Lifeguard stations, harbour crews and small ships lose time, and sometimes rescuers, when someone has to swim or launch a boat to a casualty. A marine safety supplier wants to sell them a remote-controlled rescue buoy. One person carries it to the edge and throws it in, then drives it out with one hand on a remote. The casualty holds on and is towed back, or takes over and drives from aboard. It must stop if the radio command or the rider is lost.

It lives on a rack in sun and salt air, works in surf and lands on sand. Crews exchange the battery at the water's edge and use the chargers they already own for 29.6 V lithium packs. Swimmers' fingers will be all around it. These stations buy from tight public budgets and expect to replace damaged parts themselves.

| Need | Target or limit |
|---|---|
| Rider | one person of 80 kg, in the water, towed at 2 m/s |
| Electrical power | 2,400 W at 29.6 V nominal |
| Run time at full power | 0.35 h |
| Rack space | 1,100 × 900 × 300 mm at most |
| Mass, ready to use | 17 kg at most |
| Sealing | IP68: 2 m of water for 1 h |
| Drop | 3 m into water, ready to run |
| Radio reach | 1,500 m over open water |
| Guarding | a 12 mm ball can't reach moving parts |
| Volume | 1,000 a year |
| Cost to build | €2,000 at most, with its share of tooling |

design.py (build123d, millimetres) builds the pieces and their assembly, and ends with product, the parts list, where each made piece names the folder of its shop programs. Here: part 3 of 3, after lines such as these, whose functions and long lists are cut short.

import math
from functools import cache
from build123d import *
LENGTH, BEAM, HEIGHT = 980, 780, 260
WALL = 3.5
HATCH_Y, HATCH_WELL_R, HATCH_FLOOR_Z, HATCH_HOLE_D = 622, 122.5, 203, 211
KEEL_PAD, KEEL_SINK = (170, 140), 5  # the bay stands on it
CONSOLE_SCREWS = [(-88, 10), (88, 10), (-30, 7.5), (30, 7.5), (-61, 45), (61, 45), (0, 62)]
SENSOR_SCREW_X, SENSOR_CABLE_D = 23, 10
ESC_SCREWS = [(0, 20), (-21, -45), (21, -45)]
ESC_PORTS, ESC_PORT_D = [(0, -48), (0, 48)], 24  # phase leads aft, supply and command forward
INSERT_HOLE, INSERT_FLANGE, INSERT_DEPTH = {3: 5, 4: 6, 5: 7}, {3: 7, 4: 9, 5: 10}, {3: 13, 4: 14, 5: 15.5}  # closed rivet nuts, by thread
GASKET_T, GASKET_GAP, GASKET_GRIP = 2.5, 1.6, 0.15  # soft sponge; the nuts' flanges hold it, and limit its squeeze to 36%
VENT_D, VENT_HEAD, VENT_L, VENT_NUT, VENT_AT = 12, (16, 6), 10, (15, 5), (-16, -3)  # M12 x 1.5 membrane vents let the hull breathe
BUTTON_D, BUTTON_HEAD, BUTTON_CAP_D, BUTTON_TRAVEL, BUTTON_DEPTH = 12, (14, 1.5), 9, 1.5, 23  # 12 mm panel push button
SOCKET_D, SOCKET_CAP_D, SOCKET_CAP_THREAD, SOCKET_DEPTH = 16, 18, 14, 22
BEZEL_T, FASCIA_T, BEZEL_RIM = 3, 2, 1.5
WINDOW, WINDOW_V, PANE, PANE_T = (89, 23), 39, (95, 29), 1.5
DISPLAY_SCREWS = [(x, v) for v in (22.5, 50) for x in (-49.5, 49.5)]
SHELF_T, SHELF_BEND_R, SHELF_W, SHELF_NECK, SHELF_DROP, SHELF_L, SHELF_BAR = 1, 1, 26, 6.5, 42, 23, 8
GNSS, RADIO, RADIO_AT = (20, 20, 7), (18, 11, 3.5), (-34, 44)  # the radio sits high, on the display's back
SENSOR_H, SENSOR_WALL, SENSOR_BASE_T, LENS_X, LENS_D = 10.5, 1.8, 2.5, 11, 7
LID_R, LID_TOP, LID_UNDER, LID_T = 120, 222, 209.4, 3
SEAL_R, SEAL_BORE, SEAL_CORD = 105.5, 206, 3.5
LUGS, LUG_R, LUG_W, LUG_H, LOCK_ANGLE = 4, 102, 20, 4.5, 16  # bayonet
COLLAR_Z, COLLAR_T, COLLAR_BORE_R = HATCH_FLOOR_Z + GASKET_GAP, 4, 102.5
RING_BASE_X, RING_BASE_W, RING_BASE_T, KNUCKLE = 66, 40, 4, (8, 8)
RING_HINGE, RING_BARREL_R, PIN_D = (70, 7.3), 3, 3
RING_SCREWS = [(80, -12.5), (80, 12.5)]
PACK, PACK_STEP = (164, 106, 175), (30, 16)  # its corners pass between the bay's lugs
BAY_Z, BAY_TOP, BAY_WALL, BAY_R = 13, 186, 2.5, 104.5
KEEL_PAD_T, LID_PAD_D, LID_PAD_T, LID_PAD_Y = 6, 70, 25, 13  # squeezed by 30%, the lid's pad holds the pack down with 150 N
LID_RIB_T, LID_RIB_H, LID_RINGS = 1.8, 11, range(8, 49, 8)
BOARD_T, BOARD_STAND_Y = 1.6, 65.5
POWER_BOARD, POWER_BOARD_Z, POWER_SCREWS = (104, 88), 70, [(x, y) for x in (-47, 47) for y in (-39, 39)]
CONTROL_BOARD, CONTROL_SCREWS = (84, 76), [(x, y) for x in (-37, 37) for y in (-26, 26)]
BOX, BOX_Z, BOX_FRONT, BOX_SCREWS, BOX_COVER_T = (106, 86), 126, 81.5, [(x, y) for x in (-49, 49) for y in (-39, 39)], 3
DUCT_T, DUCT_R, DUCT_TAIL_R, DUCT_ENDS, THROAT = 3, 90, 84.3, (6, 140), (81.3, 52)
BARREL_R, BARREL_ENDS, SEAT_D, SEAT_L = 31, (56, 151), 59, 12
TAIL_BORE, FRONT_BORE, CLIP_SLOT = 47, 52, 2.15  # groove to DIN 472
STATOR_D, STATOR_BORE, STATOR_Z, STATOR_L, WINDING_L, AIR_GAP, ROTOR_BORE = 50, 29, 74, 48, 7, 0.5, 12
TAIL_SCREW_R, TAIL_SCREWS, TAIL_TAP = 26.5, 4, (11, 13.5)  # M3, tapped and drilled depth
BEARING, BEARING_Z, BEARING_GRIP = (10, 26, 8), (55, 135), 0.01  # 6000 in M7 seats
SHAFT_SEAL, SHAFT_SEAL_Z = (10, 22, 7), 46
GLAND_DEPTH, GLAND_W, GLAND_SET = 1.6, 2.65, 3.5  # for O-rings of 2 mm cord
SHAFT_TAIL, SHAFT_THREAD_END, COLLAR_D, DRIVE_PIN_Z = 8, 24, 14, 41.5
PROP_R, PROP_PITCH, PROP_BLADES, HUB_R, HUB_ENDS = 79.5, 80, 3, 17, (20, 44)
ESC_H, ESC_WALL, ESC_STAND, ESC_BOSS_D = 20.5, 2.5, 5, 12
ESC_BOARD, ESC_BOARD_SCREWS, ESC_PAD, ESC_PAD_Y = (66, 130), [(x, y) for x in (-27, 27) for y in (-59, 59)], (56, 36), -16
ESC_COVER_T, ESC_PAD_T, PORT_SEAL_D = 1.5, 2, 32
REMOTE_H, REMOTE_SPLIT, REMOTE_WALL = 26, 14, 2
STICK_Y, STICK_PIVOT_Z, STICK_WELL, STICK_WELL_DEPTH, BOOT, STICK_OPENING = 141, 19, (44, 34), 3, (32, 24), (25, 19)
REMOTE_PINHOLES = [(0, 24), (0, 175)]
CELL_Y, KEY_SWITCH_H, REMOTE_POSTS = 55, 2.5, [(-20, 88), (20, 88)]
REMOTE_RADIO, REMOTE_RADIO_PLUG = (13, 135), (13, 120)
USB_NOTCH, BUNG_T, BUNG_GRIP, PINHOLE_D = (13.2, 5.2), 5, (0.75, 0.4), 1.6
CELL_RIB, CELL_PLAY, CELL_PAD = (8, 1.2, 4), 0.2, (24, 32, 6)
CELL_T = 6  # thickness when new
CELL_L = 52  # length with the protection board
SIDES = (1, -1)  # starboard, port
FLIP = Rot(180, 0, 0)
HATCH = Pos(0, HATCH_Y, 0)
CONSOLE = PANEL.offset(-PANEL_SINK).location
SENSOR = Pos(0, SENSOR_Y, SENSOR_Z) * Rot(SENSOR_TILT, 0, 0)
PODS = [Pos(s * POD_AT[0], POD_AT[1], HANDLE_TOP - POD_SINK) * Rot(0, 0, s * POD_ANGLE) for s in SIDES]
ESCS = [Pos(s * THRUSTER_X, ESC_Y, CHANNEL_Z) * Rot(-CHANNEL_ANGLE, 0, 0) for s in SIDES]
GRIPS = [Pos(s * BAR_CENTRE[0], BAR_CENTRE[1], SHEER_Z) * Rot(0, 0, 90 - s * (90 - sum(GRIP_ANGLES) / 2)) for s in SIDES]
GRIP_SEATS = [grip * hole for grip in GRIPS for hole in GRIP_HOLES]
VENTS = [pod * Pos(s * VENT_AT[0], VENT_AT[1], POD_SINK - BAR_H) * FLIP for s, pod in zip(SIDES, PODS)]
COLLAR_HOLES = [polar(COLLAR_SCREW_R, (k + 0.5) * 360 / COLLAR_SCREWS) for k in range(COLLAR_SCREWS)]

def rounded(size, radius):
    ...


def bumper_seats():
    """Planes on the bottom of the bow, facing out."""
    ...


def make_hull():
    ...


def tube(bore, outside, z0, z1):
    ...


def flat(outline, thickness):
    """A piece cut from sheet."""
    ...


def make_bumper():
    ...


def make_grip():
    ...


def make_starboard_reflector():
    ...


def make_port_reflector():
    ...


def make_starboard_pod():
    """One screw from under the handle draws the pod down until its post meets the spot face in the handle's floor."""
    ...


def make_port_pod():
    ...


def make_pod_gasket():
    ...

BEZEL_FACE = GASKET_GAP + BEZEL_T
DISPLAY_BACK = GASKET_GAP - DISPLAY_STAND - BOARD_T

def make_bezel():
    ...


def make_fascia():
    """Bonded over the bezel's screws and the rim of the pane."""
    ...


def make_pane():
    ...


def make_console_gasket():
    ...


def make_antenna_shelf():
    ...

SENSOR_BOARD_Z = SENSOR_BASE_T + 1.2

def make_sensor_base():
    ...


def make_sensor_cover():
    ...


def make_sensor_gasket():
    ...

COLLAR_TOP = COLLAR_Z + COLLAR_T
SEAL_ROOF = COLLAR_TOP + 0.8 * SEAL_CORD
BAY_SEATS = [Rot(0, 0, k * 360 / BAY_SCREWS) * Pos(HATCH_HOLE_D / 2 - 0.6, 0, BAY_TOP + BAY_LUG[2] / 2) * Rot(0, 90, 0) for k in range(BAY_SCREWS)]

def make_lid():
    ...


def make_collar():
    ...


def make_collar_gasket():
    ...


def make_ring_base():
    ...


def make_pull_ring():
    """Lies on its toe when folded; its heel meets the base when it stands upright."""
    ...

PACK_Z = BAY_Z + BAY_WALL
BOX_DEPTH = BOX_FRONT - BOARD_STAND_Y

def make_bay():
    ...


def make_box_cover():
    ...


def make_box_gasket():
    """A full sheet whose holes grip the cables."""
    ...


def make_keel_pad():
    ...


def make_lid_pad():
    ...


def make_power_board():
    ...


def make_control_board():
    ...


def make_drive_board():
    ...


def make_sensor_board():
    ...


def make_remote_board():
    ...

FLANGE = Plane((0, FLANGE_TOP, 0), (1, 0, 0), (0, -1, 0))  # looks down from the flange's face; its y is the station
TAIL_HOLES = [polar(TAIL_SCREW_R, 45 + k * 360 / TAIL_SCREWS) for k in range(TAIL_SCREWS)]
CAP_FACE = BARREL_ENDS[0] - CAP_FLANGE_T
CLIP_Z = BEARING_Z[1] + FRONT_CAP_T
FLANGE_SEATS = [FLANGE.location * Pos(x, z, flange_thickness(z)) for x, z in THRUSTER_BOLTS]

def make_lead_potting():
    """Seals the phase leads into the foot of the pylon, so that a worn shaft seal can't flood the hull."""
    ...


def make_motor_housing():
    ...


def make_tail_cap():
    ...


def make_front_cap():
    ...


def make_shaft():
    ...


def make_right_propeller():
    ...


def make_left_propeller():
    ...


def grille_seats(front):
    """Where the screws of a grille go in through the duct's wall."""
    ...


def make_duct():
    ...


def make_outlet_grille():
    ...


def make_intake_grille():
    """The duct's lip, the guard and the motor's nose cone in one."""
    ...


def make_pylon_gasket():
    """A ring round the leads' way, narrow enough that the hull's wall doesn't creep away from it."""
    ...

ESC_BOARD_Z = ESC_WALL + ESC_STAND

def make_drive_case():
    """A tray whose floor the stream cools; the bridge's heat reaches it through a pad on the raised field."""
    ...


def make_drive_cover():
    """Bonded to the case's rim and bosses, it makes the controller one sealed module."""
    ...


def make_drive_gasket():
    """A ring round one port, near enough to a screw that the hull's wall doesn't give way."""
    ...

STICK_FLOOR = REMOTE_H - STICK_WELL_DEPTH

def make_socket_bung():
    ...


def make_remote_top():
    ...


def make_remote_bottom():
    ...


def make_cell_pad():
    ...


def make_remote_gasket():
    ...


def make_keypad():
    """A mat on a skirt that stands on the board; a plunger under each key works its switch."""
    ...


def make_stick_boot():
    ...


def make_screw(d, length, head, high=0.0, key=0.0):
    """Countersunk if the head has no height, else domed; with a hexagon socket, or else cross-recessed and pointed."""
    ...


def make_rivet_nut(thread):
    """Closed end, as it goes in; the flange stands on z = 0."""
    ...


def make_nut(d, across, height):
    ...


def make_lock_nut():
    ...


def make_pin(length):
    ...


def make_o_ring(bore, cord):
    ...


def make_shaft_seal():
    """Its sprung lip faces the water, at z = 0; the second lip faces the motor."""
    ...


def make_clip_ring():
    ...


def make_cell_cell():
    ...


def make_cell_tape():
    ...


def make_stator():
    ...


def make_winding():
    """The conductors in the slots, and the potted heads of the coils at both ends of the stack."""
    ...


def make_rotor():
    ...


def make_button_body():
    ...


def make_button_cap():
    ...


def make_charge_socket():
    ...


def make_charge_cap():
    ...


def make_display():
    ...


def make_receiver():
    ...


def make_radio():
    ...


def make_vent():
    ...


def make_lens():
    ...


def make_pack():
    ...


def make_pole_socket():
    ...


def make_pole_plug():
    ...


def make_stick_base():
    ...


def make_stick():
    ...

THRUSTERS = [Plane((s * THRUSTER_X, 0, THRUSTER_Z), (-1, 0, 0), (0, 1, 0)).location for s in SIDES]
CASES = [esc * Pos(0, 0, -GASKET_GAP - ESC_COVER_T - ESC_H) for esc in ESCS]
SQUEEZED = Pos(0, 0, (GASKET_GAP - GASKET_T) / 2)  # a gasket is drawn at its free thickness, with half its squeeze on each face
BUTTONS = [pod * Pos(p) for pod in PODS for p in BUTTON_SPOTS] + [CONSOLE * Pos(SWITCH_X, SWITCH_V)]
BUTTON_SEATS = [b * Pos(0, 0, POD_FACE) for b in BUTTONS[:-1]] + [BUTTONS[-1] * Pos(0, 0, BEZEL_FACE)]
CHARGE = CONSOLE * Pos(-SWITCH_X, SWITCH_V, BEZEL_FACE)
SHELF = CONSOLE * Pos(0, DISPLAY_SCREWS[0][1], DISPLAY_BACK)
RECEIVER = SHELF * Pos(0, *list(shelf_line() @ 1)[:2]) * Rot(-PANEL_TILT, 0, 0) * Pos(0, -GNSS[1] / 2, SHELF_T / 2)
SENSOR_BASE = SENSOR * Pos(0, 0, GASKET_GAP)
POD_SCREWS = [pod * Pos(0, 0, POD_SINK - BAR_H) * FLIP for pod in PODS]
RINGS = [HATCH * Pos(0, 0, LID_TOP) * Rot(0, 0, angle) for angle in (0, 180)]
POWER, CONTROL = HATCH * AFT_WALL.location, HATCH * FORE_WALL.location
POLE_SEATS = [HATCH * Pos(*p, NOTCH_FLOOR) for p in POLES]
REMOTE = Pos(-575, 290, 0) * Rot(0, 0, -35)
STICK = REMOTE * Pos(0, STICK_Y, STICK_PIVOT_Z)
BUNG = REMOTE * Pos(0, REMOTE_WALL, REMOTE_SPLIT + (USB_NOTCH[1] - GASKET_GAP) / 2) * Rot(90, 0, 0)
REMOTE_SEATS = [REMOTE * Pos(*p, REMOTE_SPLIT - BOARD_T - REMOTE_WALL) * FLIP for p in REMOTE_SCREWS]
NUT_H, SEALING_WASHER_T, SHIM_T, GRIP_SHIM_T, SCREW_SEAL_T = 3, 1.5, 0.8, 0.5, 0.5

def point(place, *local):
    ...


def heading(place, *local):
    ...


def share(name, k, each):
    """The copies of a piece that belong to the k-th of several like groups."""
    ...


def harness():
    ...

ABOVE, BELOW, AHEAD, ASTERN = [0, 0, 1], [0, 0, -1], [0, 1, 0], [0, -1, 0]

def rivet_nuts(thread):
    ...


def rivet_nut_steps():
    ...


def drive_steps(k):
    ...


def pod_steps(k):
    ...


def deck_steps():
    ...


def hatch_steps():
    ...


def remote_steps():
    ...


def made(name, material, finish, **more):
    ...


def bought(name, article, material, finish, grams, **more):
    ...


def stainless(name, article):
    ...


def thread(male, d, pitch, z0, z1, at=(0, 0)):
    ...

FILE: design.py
if __name__ == "__main__":
    grip, pod_gasket, button_body, button_cap, panel_nut = make_grip(), make_pod_gasket(), make_button_body(), make_button_cap(), make_nut(BUTTON_D, 14, NUT_H)
    nuts = {size: make_rivet_nut(size) for size in INSERT_HOLE}
    housing, tail_cap, front_cap, shaft, duct = make_motor_housing(), make_tail_cap(), make_front_cap(), make_shaft(), make_duct()
    intake, outlet, pylon_gasket = make_intake_grille(), make_outlet_grille(), make_pylon_gasket()
    stator, winding, rotor, shaft_seal, circlip = make_stator(), make_winding(), make_rotor(), make_shaft_seal(), make_clip_ring()
    drive_case, drive_cover, drive_board, drive_gasket = make_drive_case(), make_drive_cover(), make_drive_board(), make_drive_gasket()
    ring_base, pull_ring, lens, pole_socket, pole_plug = make_ring_base(), make_pull_ring(), make_lens(), make_pole_socket(), make_pole_plug()
    lead_potting, vent, vent_nut, radio = make_lead_potting(), make_vent(), make_nut(VENT_D, *VENT_NUT), make_radio()
    screw = cache(make_screw)
    assembly = Compound(children=[
        Location() * make_hull(),  # Hull-1
        *[seat * nuts[3] for seat in rivet_nuts(3)],  # Rivet nut M3
        *[seat * nuts[4] for seat in rivet_nuts(4)],  # Rivet nut M4
        *[seat * nuts[5] for seat in rivet_nuts(5)],  # Rivet nut M5
        Location() * make_bumper(),  # Bumper-1
        *[seat * Pos(0, 0, GASKET_GAP) * tube(4.3, 9, 0, SHIM_T) for seat in bumper_seats()],  # Bumper shim
        *[seat * Pos(0, 0, GASKET_GAP + SHIM_T) * tube(4.3, 15, 0, 1) for seat in bumper_seats()],  # Bumper washer
        *[seat * Pos(0, 0, GASKET_GAP + SHIM_T + 1) * screw(4, 16, 7.6, 2.2, 2.5) for seat in bumper_seats()],  # Bumper screw
        *[place * grip for place in GRIPS],  # Grip
        *[seat * Pos(0, 0, GASKET_GAP) * tube(3.2, 7, 0, GRIP_SHIM_T) for seat in GRIP_SEATS],  # Grip shim
        *[seat * Pos(0, 0, GASKET_GAP + GRIP_SHIM_T) * tube(3.2, 12, 0, 1) for seat in GRIP_SEATS],  # Grip washer
        *[seat * Pos(0, 0, GASKET_GAP + GRIP_SHIM_T + 1) * screw(3, 12, 5.7, 1.65, 2) for seat in GRIP_SEATS],  # Grip screw
        Location() * make_starboard_reflector(),  # Starboard reflector-1
        Location() * make_port_reflector(),  # Port reflector-1
        PODS[0] * make_starboard_pod(),  # Starboard pod-1
        PODS[1] * make_port_pod(),  # Port pod-1
        PODS[0] * SQUEEZED * pod_gasket,  # Pod gasket-1
        PODS[1] * SQUEEZED * Pos(0, 0, GASKET_T) * Rot(0, 180, 0) * pod_gasket,  # Pod gasket-2
        *[seat * tube(4.3, 12, 0, SEALING_WASHER_T) for seat in POD_SCREWS],  # Sealing washer
        *[seat * Pos(0, 0, SEALING_WASHER_T) * screw(4.2, 19, 8, 3.4) for seat in POD_SCREWS],  # Pod screw
        *[seat * vent for seat in VENTS],  # Vent
        *[seat * Pos(0, 0, -WALL - VENT_NUT[1]) * vent_nut for seat in VENTS],  # Vent nut
        *[seat * button_body for seat in BUTTON_SEATS],  # Button body
        *[seat * button_cap for seat in BUTTON_SEATS],  # Button cap
        *[button * Pos(0, 0, GASKET_GAP - NUT_H) * panel_nut for button in BUTTONS],  # Panel nut M12
        CONSOLE * SQUEEZED * make_console_gasket(),  # Console gasket-1
        CONSOLE * make_bezel(),  # Bezel-1
        CONSOLE * Pos(0, WINDOW_V, BEZEL_FACE - PANE_T) * make_pane(),  # Pane-1
        CONSOLE * Pos(0, 0, BEZEL_FACE) * make_fascia(),  # Fascia-1
        *[CONSOLE * Pos(*p, BEZEL_FACE) * screw(3, 16, 6.72, key=2) for p in CONSOLE_SCREWS],  # Deck screw
        CONSOLE * Pos(0, 0, DISPLAY_BACK) * make_display(),  # Display-1
        SHELF * make_antenna_shelf(),  # Antenna shelf-1
        RECEIVER * make_receiver(),  # Satellite receiver-1
        CONSOLE * Pos(*RADIO_AT, DISPLAY_BACK) * FLIP * radio,  # Radio-1
        *[CONSOLE * Pos(*p, DISPLAY_BACK - SHELF_T * (k < 2)) * FLIP * screw(2.2, 8, 4.2, 1.8) for k, p in enumerate(DISPLAY_SCREWS)],  # Display screw
        CHARGE * make_charge_socket(),  # Charge socket-1
        CHARGE * make_charge_cap(),  # Charge cap-1
        CHARGE * Pos(0, 0, -BEZEL_T - NUT_H) * make_nut(SOCKET_D, 18, NUT_H),  # Panel nut M16-1
        SENSOR * SQUEEZED * make_sensor_gasket(),  # Sensor gasket-1
        SENSOR_BASE * make_sensor_base(),  # Sensor base-1
        *[SENSOR_BASE * Pos(s * SENSOR_SCREW_X, 0, SENSOR_BASE_T) * screw(3, 16, 6.72, key=2) for s in SIDES],  # Deck screw
        SENSOR_BASE * Pos(0, 0, SENSOR_BOARD_Z) * make_sensor_board(),  # Sensor board-1
        SENSOR_BASE * make_sensor_cover(),  # Sensor cover-1
        *[SENSOR_BASE * Pos(s * LENS_X, 0, SENSOR_H - SENSOR_WALL) * lens for s in SIDES],  # Lens
        HATCH * Pos(0, 0, HATCH_FLOOR_Z) * SQUEEZED * make_collar_gasket(),  # Collar gasket-1
        HATCH * make_collar(),  # Collar-1
        *[HATCH * Pos(*p, COLLAR_TOP) * screw(4, 16, 8.96, key=2.5) for p in COLLAR_HOLES],  # Collar screw
        HATCH * make_lid(),  # Lid-1
        HATCH * Pos(0, 0, (COLLAR_TOP + SEAL_ROOF) / 2) * make_o_ring(SEAL_BORE, SEAL_CORD),  # Lid seal-1
        *[ring * ring_base for ring in RINGS],  # Ring base
        *[ring * pull_ring for ring in RINGS],  # Pull ring
        *[ring * Pos(RING_HINGE[0], RING_BASE_W / 2, RING_HINGE[1]) * Rot(90, 0, 0) * make_pin(RING_BASE_W) for ring in RINGS],  # Hinge pin
        *[ring * Pos(*p, RING_BASE_T) * screw(3.5, 13, 7) for ring in RINGS for p in RING_SCREWS],  # Ring screw
        HATCH * Pos(0, 0, (KEEL_SINK + WALL + BAY_Z - KEEL_PAD_T) / 2) * make_keel_pad(),  # Keel pad-1
        HATCH * make_bay(),  # Bay-1
        *[HATCH * seat * screw(2.9, 9.5, 5.6) for seat in BAY_SEATS],  # Bay screw
        HATCH * Pos(0, 0, PACK_Z) * make_pack(),  # Battery pack-1
        HATCH * Pos(0, LID_PAD_Y, (PACK_Z + PACK[2] + LID_TOP - LID_T - LID_RIB_H - LID_PAD_T) / 2) * make_lid_pad(),  # Lid pad-1
        *[seat * pole_socket for seat in POLE_SEATS],  # Pole socket
        *[seat * Pos(0, 0, -BAY_WALL - NUT_H) * panel_nut for seat in POLE_SEATS],  # Panel nut M12
        POLE_SEATS[0] * pole_plug,  # Red plug-1
        POLE_SEATS[1] * pole_plug,  # Black plug-1
        *[case * drive_case for case in CASES],  # Drive case
        *[case * Pos(0, 0, ESC_H) * drive_cover for case in CASES],  # Drive cover
        *[esc * Pos(*p, -GASKET_GAP) * SQUEEZED * drive_gasket for esc in ESCS for p in ESC_PORTS],  # Drive gasket
        *[case * Pos(0, ESC_PAD_Y, ESC_BOARD_Z - (GASKET_GAP + ESC_PAD_T) / 2) * flat(rounded(ESC_PAD, 4), ESC_PAD_T) for case in CASES],  # Thermal pad
        *[case * Pos(0, 0, ESC_BOARD_Z) * drive_board for case in CASES],  # Drive board
        *[case * Pos(*p, ESC_BOARD_Z + BOARD_T) * screw(2.9, 6.5, 5.5, 2.4) for case in CASES for p in ESC_BOARD_SCREWS],  # Board screw
        *[case * Pos(p) * FLIP * screw(5, 35, 11.2, key=3) for case in CASES for p in ESC_SCREWS],  # Case screw
        POWER * make_power_board(),  # Power board-1
        *[POWER * Pos(*p, BOARD_T) * screw(2.9, 9.5, 5.5, 2.4) for p in POWER_SCREWS],  # Post screw
        CONTROL * make_control_board(),  # Control board-1
        *[CONTROL * Pos(*p, BOARD_T) * screw(2.9, 9.5, 5.5, 2.4) for p in CONTROL_SCREWS],  # Post screw
        CONTROL * Pos(0, 0, BOX_DEPTH) * SQUEEZED * make_box_gasket(),  # Box gasket-1
        CONTROL * Pos(0, 0, BOX_DEPTH + GASKET_GAP) * make_box_cover(),  # Box cover-1
        *[CONTROL * Pos(*p, BOX_DEPTH + GASKET_GAP + BOX_COVER_T) * screw(2.9, 13, 5.5, 2.4) for p in BOX_SCREWS],  # Cover screw
        *[t * housing for t in THRUSTERS],  # Motor housing
        *[t * FLANGE.location * Pos(0, 0, -GASKET_GAP) * SQUEEZED * pylon_gasket for t in THRUSTERS],  # Pylon gasket
        *[t * seat * screw(5, 20, 11.2, key=3) for t in THRUSTERS for seat in FLANGE_SEATS],  # Pylon screw
        *[t * Pos(0, 0, STATOR_Z) * stator for t in THRUSTERS],  # Motor stator
        *[t * Pos(0, 0, STATOR_Z) * winding for t in THRUSTERS],  # Motor winding
        *[t * lead_potting for t in THRUSTERS],  # Lead potting
        *[t * Pos(0, 0, STATOR_Z) * rotor for t in THRUSTERS],  # Motor rotor
        *[t * shaft for t in THRUSTERS],  # Shaft
        *[t * Pos(0, 0, z) * tube(BEARING[0], 15.1, 0, BEARING[2]) for t in THRUSTERS for z in BEARING_Z],  # Bearing inner
        *[t * Pos(0, 0, z) * tube(15.7, BEARING[1], 0, BEARING[2]) for t in THRUSTERS for z in BEARING_Z],  # Bearing outer
        *[t * tail_cap for t in THRUSTERS],  # Tail cap
        *[t * front_cap for t in THRUSTERS],  # Front cap
        *[t * Pos(0, 0, BARREL_ENDS[0] + GLAND_SET + GLAND_W / 2) * make_o_ring(TAIL_BORE - 3.5, 2) for t in THRUSTERS],  # Tail O-ring
        *[t * Pos(0, 0, BEARING_Z[1] + GLAND_SET + GLAND_W / 2) * make_o_ring(FRONT_BORE - 3.5, 2) for t in THRUSTERS],  # Front O-ring
        *[t * Pos(0, 0, SHAFT_SEAL_Z) * shaft_seal for t in THRUSTERS],  # Shaft seal
        *[t * Pos(0, 0, CLIP_Z) * circlip for t in THRUSTERS],  # Circlip
        *[t * Pos(0, 9, DRIVE_PIN_Z) * Rot(90, 0, 0) * make_pin(18) for t in THRUSTERS],  # Drive pin
        THRUSTERS[0] * make_right_propeller(),  # Right propeller-1
        THRUSTERS[1] * make_left_propeller(),  # Left propeller-1
        *[t * Pos(0, 0, HUB_ENDS[0]) * FLIP * tube(8.4, 16, 0, 1.6) for t in THRUSTERS],  # Propeller washer
        *[t * Pos(0, 0, HUB_ENDS[0] - 1.6) * FLIP * make_lock_nut() for t in THRUSTERS],  # Propeller nut
        *[t * duct for t in THRUSTERS],  # Duct
        *[t * Pos(*p, CAP_FACE - DUCT_T) * FLIP * screw(3, 16, 6.72, key=2) for t in THRUSTERS for p in TAIL_HOLES],  # Tail screw
        *[t * intake for t in THRUSTERS],  # Intake grille
        *[t * outlet for t in THRUSTERS],  # Outlet grille
        *[t * seat * screw(2.9, 9.5, 5.6) for t in THRUSTERS for seat in grille_seats(True) + grille_seats(False)],  # Grille screw
        REMOTE * make_remote_bottom(),  # Remote bottom-1
        REMOTE * make_remote_top(),  # Remote top-1
        REMOTE * Pos(0, 0, REMOTE_SPLIT - GASKET_GAP) * SQUEEZED * make_remote_gasket(),  # Remote gasket-1
        REMOTE * Pos(0, 0, REMOTE_SPLIT - BOARD_T) * make_remote_board(),  # Remote board-1
        REMOTE * Pos(0, CELL_Y, REMOTE_WALL) * make_cell_cell(),  # Remote cell-1
        REMOTE * Pos(0, CELL_Y, REMOTE_WALL) * make_cell_tape(),  # Cell protection-1
        REMOTE * Pos(0, CELL_Y + CELL_L / 2, (REMOTE_WALL + CELL_T + REMOTE_SPLIT - BOARD_T - CELL_PAD[2]) / 2) * make_cell_pad(),  # Cell pad-1
        REMOTE * make_keypad(),  # Keypad-1
        REMOTE * Pos(*REMOTE_RADIO, REMOTE_WALL) * radio,  # Radio-2
        *[REMOTE * Pos(*p, REMOTE_H) * tube(0, PINHOLE_D, -6, 0) for p in REMOTE_PINHOLES],  # Light pipe
        BUNG * make_socket_bung(),  # Socket bung-1
        REMOTE * Pos(0, STICK_Y, REMOTE_SPLIT) * make_stick_base(),  # Stick base-1
        STICK * make_stick(),  # Stick-1
        REMOTE * Pos(0, STICK_Y, STICK_FLOOR) * make_stick_boot(),  # Stick boot-1
        *[seat * tube(2.2, 4.5, 0, SCREW_SEAL_T) for seat in REMOTE_SEATS],  # Screw seal
        *[seat * Pos(0, 0, SCREW_SEAL_T) * screw(2.2, 9.5, 4.2, 1.8) for seat in REMOTE_SEATS],  # Remote screw
    ])

    BLACK, SLATE, RUBBER = "black plastic", "#30334a plastic", "black rubber"
    SPONGE = "foam"  # closed-cell EPDM, 0.04 N/mm2 when squeezed by a third
    MOTOR = "frameless brushless motor 50 x 48, bore 12, 29.6 V 1200 W, 2.35 N m at 4200 rpm water-cooled"
    PUSH_BUTTON = "sealed panel push button 12 mm, momentary, 2 A, IP68"
    POUCH_CELL = "lithium pouch cell 603450, 3.7 V, 1.2 Ah, 6 x 34 x 52"
    THUMB_STICK = "thumb joystick 16 x 16, two potentiometers, spring centred"
    PROPELLERS = ("starboard propeller", "port propeller")
    KEYS = ("faster", "right", "left", "slower", "power")
    product = {
        "name": "Remote-controlled rescue buoy",
        "yearly": 1000,
        "pieces": {
            **made("Hull", "HDPE", "#e8302a plastic"),
            **made("Bumper", "rubber EPDM", SLATE),
            **made("Grip", "rubber EPDM", SLATE),
            **made("Starboard pod", "ASA", SLATE),
            **made("Port pod", "ASA", SLATE),
            **made("Pod gasket", SPONGE, RUBBER),
            **made("Bezel", "ASA", BLACK),
            **made("Fascia", "acrylic", BLACK),
            **made("Pane", "acrylic", "clear"),
            **made("Console gasket", SPONGE, RUBBER),
            **made("Antenna shelf", "aluminium 5052-H32", "aluminium"),
            **made("Sensor base", "ASA", BLACK),
            **made("Sensor cover", "ASA", BLACK),
            **made("Sensor gasket", SPONGE, RUBBER),
            **made("Sensor board", "FR4", "green"),
            **made("Collar", "PA6-GF30", BLACK),
            **made("Collar gasket", SPONGE, RUBBER),
            **made("Lid", "PA6-GF30", "#f2e03c plastic"),
            **made("Ring base", "PA6-GF30", "#33342f plastic"),
            **made("Pull ring", "PA6-GF30", "#33342f plastic"),
            **made("Bay", "PC-ABS V0", "grey plastic"),
            **made("Box cover", "ABS", "grey plastic"),
            **made("Box gasket", SPONGE, RUBBER),
            **made("Keel pad", "foam", "dark grey foam"),
            **made("Lid pad", "foam", "dark grey foam"),
            **made("Power board", "FR4", "green"),
            **made("Control board", "FR4", "green"),
            **made("Drive case", "aluminium A380", "black paint"),
            **made("Drive gasket", SPONGE, RUBBER),
            **made("Drive cover", "aluminium 5052-H32", "black anodised aluminium"),
            **made("Drive board", "FR4", "green"),
            **made("Motor housing", "aluminium A380", "black paint", threads=[thread(False, 3, 0.5, BARREL_ENDS[0], BARREL_ENDS[0] + TAIL_TAP[0], p) for p in TAIL_HOLES]),
            **made("Pylon gasket", SPONGE, RUBBER),
            **made("Tail cap", "aluminium 6061-T6", "black anodised aluminium"),
            **made("Front cap", "aluminium 6061-T6", "black anodised aluminium"),
            **made("Shaft", "stainless steel 316", "stainless steel", threads=[thread(True, 8, 1.25, SHAFT_TAIL, SHAFT_THREAD_END - 2.5)]),
            **made("Right propeller", "PA6-GF30", "dark grey plastic"),
            **made("Left propeller", "PA6-GF30", "dark grey plastic"),
            **made("Duct", "PA6-GF30", BLACK),
            **made("Intake grille", "PA6-GF30", BLACK),
            **made("Outlet grille", "PA6-GF30", BLACK),
            **made("Remote top", "ASA", BLACK),
            **made("Remote bottom", "ASA", BLACK),
            **made("Remote gasket", SPONGE, RUBBER),
            **made("Remote board", "FR4", "green"),
            **made("Cell pad", "foam", "dark grey foam"),
            **made("Socket bung", "rubber EPDM", RUBBER),
            **made("Keypad", "silicone", "dark grey rubber"),
            **made("Stick boot", "rubber EPDM", RUBBER),
            **{name: entry for size, pitch, grams in ((3, 0.5, 1.5), (4, 0.7, 2.4), (5, 0.8, 3.2)) for name, entry in bought(
                f"Rivet nut M{size}", f"closed-end sealing rivet nut M{size}, flat head, wall 3-5, A4", "stainless steel 316", "stainless steel", grams,
                threads=[thread(False, size, pitch, -5, -INSERT_DEPTH[size])]).items()},
            **bought("Bumper washer", "large washer 4.3 x 15 x 1, A4", "stainless steel 316", "stainless steel", 1.3),
            **bought("Grip washer", "large washer 3.2 x 12 x 1, A4", "stainless steel 316", "stainless steel", 0.8),
            **bought("Sealing washer", "bonded sealing washer 4.3 x 12, A4 with EPDM", "stainless steel 316", "stainless steel", 0.8),
            **bought("Starboard reflector", "self-adhesive retroreflective marine tape, 25 wide", "PVC", "#ff9a2a plastic", 2),
            **bought("Port reflector", "self-adhesive retroreflective marine tape, 25 wide, cut to port", "PVC", "#ff9a2a plastic", 2),
            **bought("Button body", PUSH_BUTTON, "stainless steel 316", "blackened steel", 7, threads=[thread(True, BUTTON_D, 0.75, 0, -12)]),
            **bought("Button cap", PUSH_BUTTON, "stainless steel 316", "stainless steel", 1.5),
            **bought("Panel nut M12", "panel nut M12 x 0.75", "nickel brass", "nickel", 1.5, threads=[thread(False, BUTTON_D, 0.75, 0, NUT_H)]),
            **bought("Panel nut M16", "panel nut M16 x 1", "nickel brass", "nickel", 2.4, threads=[thread(False, SOCKET_D, 1, 0, NUT_H)]),
            **bought("Charge socket", "sealed panel connector M16, 2 pins, 20 A, IP68", "PA6", BLACK, 9,
                     threads=[thread(True, SOCKET_D, 1, 0, -12), thread(True, SOCKET_CAP_THREAD, 1, 1.5, 6)]),
            **bought("Charge cap", "screw cap M14 x 1 with seal, for panel connectors", "stainless steel 316", "blackened steel", 6, threads=[thread(False, SOCKET_CAP_THREAD, 1, 1.5, 6.5)]),
            **bought("Display", "graphic LCD module 92 x 26, I2C, 3.3 V 0.2 W", "glass", "#8a8c7a plastic", 35),
            **bought("Satellite receiver", "GNSS receiver module with patch antenna and compass 20 x 20, 3.3 V 0.15 W", "ceramic", "#c9b79c plastic", 8),
            **bought("Lens", "flanged infrared lens cap 7 mm", "acrylic", "#8f8cb8 plastic", 0.2),
            **bought("Battery pack", "lithium-ion battery pack 8S 29.6 V 36 Ah, 100 A, with protection board (BMS) and thermistor", "lithium cells in PVC wrap", "blue plastic", 5760),
            **bought("Pole socket", "single-pole panel connector, 8 mm socket, 120 A", "PA6", BLACK, 12, threads=[thread(True, BUTTON_D, 0.75, 0, -10)]),
            **bought("Red plug", "single-pole cable connector, 8 mm plug, 120 A, keyed red", "PA6", "red plastic", 14),
            **bought("Black plug", "single-pole cable connector, 8 mm plug, 120 A, keyed black", "PA6", BLACK, 14),
            **bought("Thermal pad", "self-adhesive thermal pad 56 x 36 x 2, 6 W/mK", "silicone", "pink rubber", 11),
            **bought("Motor stator", MOTOR, "laminated silicon steel", "steel", 350),
            **bought("Motor winding", MOTOR, "copper, potted", "copper", 110),
            **bought("Motor rotor", MOTOR, "steel ring with neodymium magnets", "nickel", 178),
            **bought("Shaft seal", "double-lip rotary shaft seal 10 x 22 x 7, FKM, stainless spring", "rubber FKM", RUBBER, 5),
            **bought("Circlip", "bore circlip DIN 472 52 x 2, groove 55 x 2.15", "stainless spring steel 301", "stainless steel", 8.8),

            **bought("Hinge pin", "hinge pin 3 x 40, one end knurled to 3.25 over 6, A4", "stainless steel 316", "stainless steel", 2.2),
            **bought("Ring screw", "countersunk tapping screw ISO 7050 3.5 x 13, A4", "stainless steel 316", "stainless steel", 0.8, threads=[thread(True, 3.5, -1.3, -2, -13)]),
            **bought("Grille screw", "countersunk tapping screw ISO 7050 2.9 x 9.5, A4", "stainless steel 316", "stainless steel", 0.4, threads=[thread(True, 2.9, -1.1, -1.5, -9.5)]),
            **bought("Bay screw", "countersunk tapping screw ISO 7050 2.9 x 9.5, A2", "stainless steel 304", "stainless steel", 0.4, threads=[thread(True, 2.9, -1.1, -1.5, -9.5)]),
            **bought("Vent", "screw-in membrane vent M12 x 1.5 with O-ring, IP68, 4 l/min at 70 mbar", "PA6", BLACK, 2.5, threads=[thread(True, VENT_D, 1.5, 0, -VENT_L)]),
            **bought("Vent nut", "gland lock nut M12 x 1.5", "PA6", BLACK, 0.5, threads=[thread(False, VENT_D, 1.5, 0, VENT_NUT[1])]),
            **bought("Radio", "2.4 GHz LoRa radio module with antenna 18 x 11, UART, 20 dBm, 3.3 V 0.5 W", "FR4", "steel", 1.2),
            **bought("Lead potting", "polyurethane potting resin", "resin", BLACK, 3),
            **bought("Screw seal", "nylon sealing washer 2.2 x 4.5 x 0.5", "PA6", "white plastic", 0.01),
            **bought("Light pipe", "light pipe 1.6 x 6", "acrylic", "clear", 0.02),
            **bought("Remote cell", POUCH_CELL, "cell in aluminium foil", "aluminium", 20.3),
            **bought("Cell protection", POUCH_CELL, "polyimide tape over a board", "yellow", 1),
            **bought("Stick base", THUMB_STICK, "PA6", "steel", 4),
            **bought("Stick", THUMB_STICK, "PA6", "dark grey plastic", 1),
            "Lid seal": {"bought": "ORING 206x3.5", "material": "silicone"},
            "Tail O-ring": {"bought": "ORING 43.5x2", "material": "rubber NBR"},
            "Front O-ring": {"bought": "ORING 48.5x2", "material": "rubber NBR"},
            **stainless("Bearing inner", "BEARING 6000"), **stainless("Bearing outer", "BEARING 6000"),
            **stainless("Drive pin", "ISO2338 3x18"),
            **stainless("Bumper shim", "ISO7089 M4"), **stainless("Propeller washer", "ISO7089 M8"), **stainless("Propeller nut", "ISO7040 M8"),
            **stainless("Bumper screw", "ISO7380 M4x16"), **stainless("Deck screw", "ISO10642 M3x16"), **stainless("Tail screw", "ISO10642 M3x16"),
            **stainless("Grip shim", "ISO7089 M3"), **stainless("Grip screw", "ISO7380 M3x12"),
            **stainless("Collar screw", "ISO10642 M4x16"), **stainless("Pylon screw", "ISO10642 M5x20"), **stainless("Case screw", "ISO10642 M5x35"),
            **stainless("Pod screw", "TAPPING 4.2x19"), **stainless("Board screw", "TAPPING 2.9x6.5"), **stainless("Cover screw", "TAPPING 2.9x13"),
            **stainless("Post screw", "TAPPING 2.9x9.5"), **stainless("Display screw", "TAPPING 2.2x8"), **stainless("Remote screw", "TAPPING 2.2x9.5"),
        },
        "bodies": {
            "hull": ["Hull-1"],
            **{name: [f"Shaft-{k}", f"Motor rotor-{k}", *share("Bearing inner", k, 2), f"Drive pin-{k}", f"{hand} propeller-1", f"Propeller washer-{k}", f"Propeller nut-{k}"]
               for k, name, hand in zip((1, 2), PROPELLERS, ("Right", "Left"))},
            "lid": ["Lid-1", "Lid seal-1", *share("Ring base", 1, 2), *share("Hinge pin", 1, 2), *share("Ring screw", 1, 4)],
            **{f"ring {k}": [f"Pull ring-{k}"] for k in (1, 2)},
            **{key: [f"Button cap-{n}"] for n, key in enumerate(KEYS, 1)},
            "charge cap": ["Charge cap-1"],
            "bung": ["Socket bung-1"],
            "stick": ["Stick-1"],
        },
        "joins": [
            # Rivet nuts are drawn as they go in; setting upsets them behind the wall
            *[[f"Rivet nut M{size}-{n}", "Hull-1", "crimp"] for size in INSERT_HOLE for n in range(1, len(rivet_nuts(size)) + 1)],
            # Reflectors, fascia, receiver, radios, pads, port and pylon gaskets stick by adhesive film, and peel off
            ["Radio-1", "Display-1", "glue"], ["Radio-2", "Remote bottom-1", "glue"],
            ["Starboard reflector-1", "Hull-1", "glue"], ["Port reflector-1", "Hull-1", "glue"],
            ["Pane-1", "Bezel-1", "glue"], ["Fascia-1", "Bezel-1", "glue"], ["Satellite receiver-1", "Antenna shelf-1", "glue"],
            ["Sensor board-1", "Sensor base-1", "glue"], ["Sensor cover-1", "Sensor base-1", "glue"],
            ["Red plug-1", "Pole socket-1", "press"], ["Black plug-1", "Pole socket-2", "press"],  # sprung contacts that a hand pulls apart
            ["Lid pad-1", "Battery pack-1", "glue"], ["Keel pad-1", "Bay-1", "glue"],
            ["Remote cell-1", "Remote bottom-1", "rests"],  # the pad presses it down between ribs
            ["Cell pad-1", "Remote board-1", "glue"], ["Stick base-1", "Remote board-1", "solder"], ["Stick boot-1", "Remote top-1", "glue"],
            *[join for k in (1, 2) for join in (
                [f"Grip-{k}", "Hull-1", "snap"], [f"Circlip-{k}", f"Motor housing-{k}", "snap"], [f"Thermal pad-{k}", f"Drive case-{k}", "glue"],
                [f"Drive cover-{k}", f"Drive case-{k}", "glue"], *[[ring, f"Drive cover-{k}", "glue"] for ring in share("Drive gasket", k, 2)],
                [f"Lead potting-{k}", f"Motor housing-{k}", "glue"], [f"Pylon gasket-{k}", f"Motor housing-{k}", "glue"], [f"Light pipe-{k}", "Remote top-1", "glue"],
                [f"Lens-{k}", "Sensor cover-1", "glue"], [f"Hinge pin-{k}", f"Ring base-{k}", "press"],
                [f"Motor stator-{k}", f"Motor housing-{k}", "glue"], [f"Motor rotor-{k}", f"Shaft-{k}", "glue"], [f"Drive pin-{k}", f"Shaft-{k}", "press"],
                [f"Shaft seal-{k}", f"Tail cap-{k}", "press"], [f"Bearing outer-{2 * k - 1}", f"Tail cap-{k}", "press"], [f"Bearing outer-{2 * k}", f"Front cap-{k}", "press"],
                *[[ring, f"Shaft-{k}", "press"] for ring in share("Bearing inner", k, 2)])],
        ],
        "joints": [
            *[{"name": name, "type": "hinge", "on": "hull", "moves": name, "at": point(t, 0, 0, STATOR_Z), "axis": [0, s, 0]} for name, t, s in zip(PROPELLERS, THRUSTERS, SIDES)],
            # A bayonet: at the open end of its turn the lid lifts off
            {"name": "hatch", "type": "hinge", "on": "hull", "moves": "lid", "at": point(HATCH, 0, 0, COLLAR_Z), "axis": ABOVE, "range": [-LOCK_ANGLE, 0], "holds_by": ["Lid seal-1", "Collar-1"]},
            *[{"name": f"ring {k}", "type": "hinge", "on": "lid", "moves": f"ring {k}", "at": point(ring, RING_HINGE[0], 0, RING_HINGE[1]), "axis": heading(ring, 0, -1, 0),
               "range": [0, 90], "holds_by": "hand"} for k, ring in enumerate(RINGS, 1)],
            *[{"name": key, "type": "slide", "on": "hull", "moves": key, "at": point(seat), "axis": heading(seat, 0, 0, -1), "range": [0, BUTTON_TRAVEL]} for key, seat in zip(KEYS, BUTTON_SEATS)],
            {"name": "charge cap", "type": "screw", "on": "hull", "moves": "charge cap", "at": point(CHARGE), "axis": heading(CHARGE), "pitch": 1, "range": [0, 1800], "comes_out": True},
            {"name": "bung", "type": "slide", "on": "hull", "moves": "bung", "at": point(BUNG), "axis": heading(BUNG), "range": [0, BUNG_T], "comes_out": True,
             "holds_by": ["Socket bung-1", "Remote top-1"]},
            # A gimbal that tilts and leans but does not turn
            {"name": "stick", "type": "ball", "on": "hull", "moves": "stick", "at": point(STICK), "axis": ABOVE, "range": [-20, 20]},
        ],
        "stops": [
            *[{"joint": "hatch", "at": angle, "between": ["Lid-1", "Collar-1"]} for angle in (-LOCK_ANGLE, 0)],
            *[{"joint": f"ring {k}", "at": angle, "between": [f"Pull ring-{k}", f"Ring base-{k}"]} for k in (1, 2) for angle in (0, 90)],
            *[{"joint": key, "at": BUTTON_TRAVEL, "between": [f"Button cap-{n}", f"Button body-{n}"]} for n, key in enumerate(KEYS, 1)],
        ],
        "bends": [["Stick boot-1", "Stick-1"]],
        # Direct drive: 1200 W in gives 1030 W at the shaft, 2.35 N m at 4200 rpm; the peak is 60 A, for seconds.
        "drives": [{"joint": name, "by": [f"Motor stator-{k}", f"Motor rotor-{k}"], "rated": 2.35, "peak": 3.4, "speed": 25200, "brake": False} for k, name in enumerate(PROPELLERS, 1)],
        "tools": [{"on": "Hull-1", "at": point(SENSOR), "payload_kg": 80}],  # a rider whom the water bears for the most part; the hull displaces 62 litres
        "balances": True,
        # Rails
        #   29.6 V, 81 A: pack with its protection -> red and black plug -> 10 mm2 leads -> power board (electronic switch, shunt).
        #   29.6 V, 41 A a side: power board (two 25 A fuses, XT60) -> 6 mm2 pair -> drive board (XT60); its own 12 V and 3.3 V, 0.1 A.
        #   33.6 V, 15 A: charge socket -> 2.5 mm2 pair -> power board (XT30, 20 A fuse) -> pack; the charger wakes the controller, which closes the switch and stays disarmed.
        #   3.3 V, 0.8 A: step-down converter on the control board, fed by the link cable behind a 2 A fuse.
        #   3.7 V, 0.3 A: the remote's cell, charged from its USB-C socket.
        # Motors: each on the bridge of its drive board, by three 4 mm2 phase leads through the pylon; sensorless, no brake.
        # Inputs of the control board, a plugged cable each: two pods, body sensor, radio, satellite receiver with compass; outputs: display, two drive commands.
        # Stop: faster and slower together, loss of the rider, or the remote ends both commands.
        # The power board opens its electronic switch by itself on the power button, and when the controller's pulses on the link cable stop for 0.2 s.
        # Each lead from the bay, the pods and the drives is 250 longer than drawn, tied in a loop, so that these lift out plugged in; small plugs are left out
        "cables": harness(),
        # Machine screws go in with a locking patch. The harness is pulled in before the fittings.
        "order": [{"put": ["Hull-1"]}, *rivet_nut_steps(), *drive_steps(1), *drive_steps(2), *pod_steps(1), *pod_steps(2), *deck_steps(), *hatch_steps(), *remote_steps()],
        "show": [
            {"move": {"ring 1": 90, "ring 2": 90}, "seconds": 0.5}, {"move": {"hatch": -LOCK_ANGLE}, "seconds": 0.4}, {"move": {"hatch": 0}, "seconds": 0.4},
            {"move": {"ring 1": 0, "ring 2": 0, "power": BUTTON_TRAVEL}, "seconds": 0.5}, {"move": {"power": 0, "stick.tilt": 18}, "seconds": 0.4},
            {"move": dict(zip(PROPELLERS, (1440, 1440))), "seconds": 2, "steady": True},
            {"move": {**dict(zip(PROPELLERS, (720, 2160))), "stick.tilt": 0, "stick.lean": 18}, "seconds": 1.2, "steady": True},
            {"move": {**dict(zip(PROPELLERS, (0, 1440))), "stick.tilt": -18, "stick.lean": 0}, "seconds": 1.2},
        ],
        "beside": ["Remote bottom-1"],
        "spec": {"size": [None, LENGTH, HEIGHT], "grams": 16100, "volts": 29.6, "watts": 2400, "ip": 68, "run_hours": 0.35},  # at full power
    }
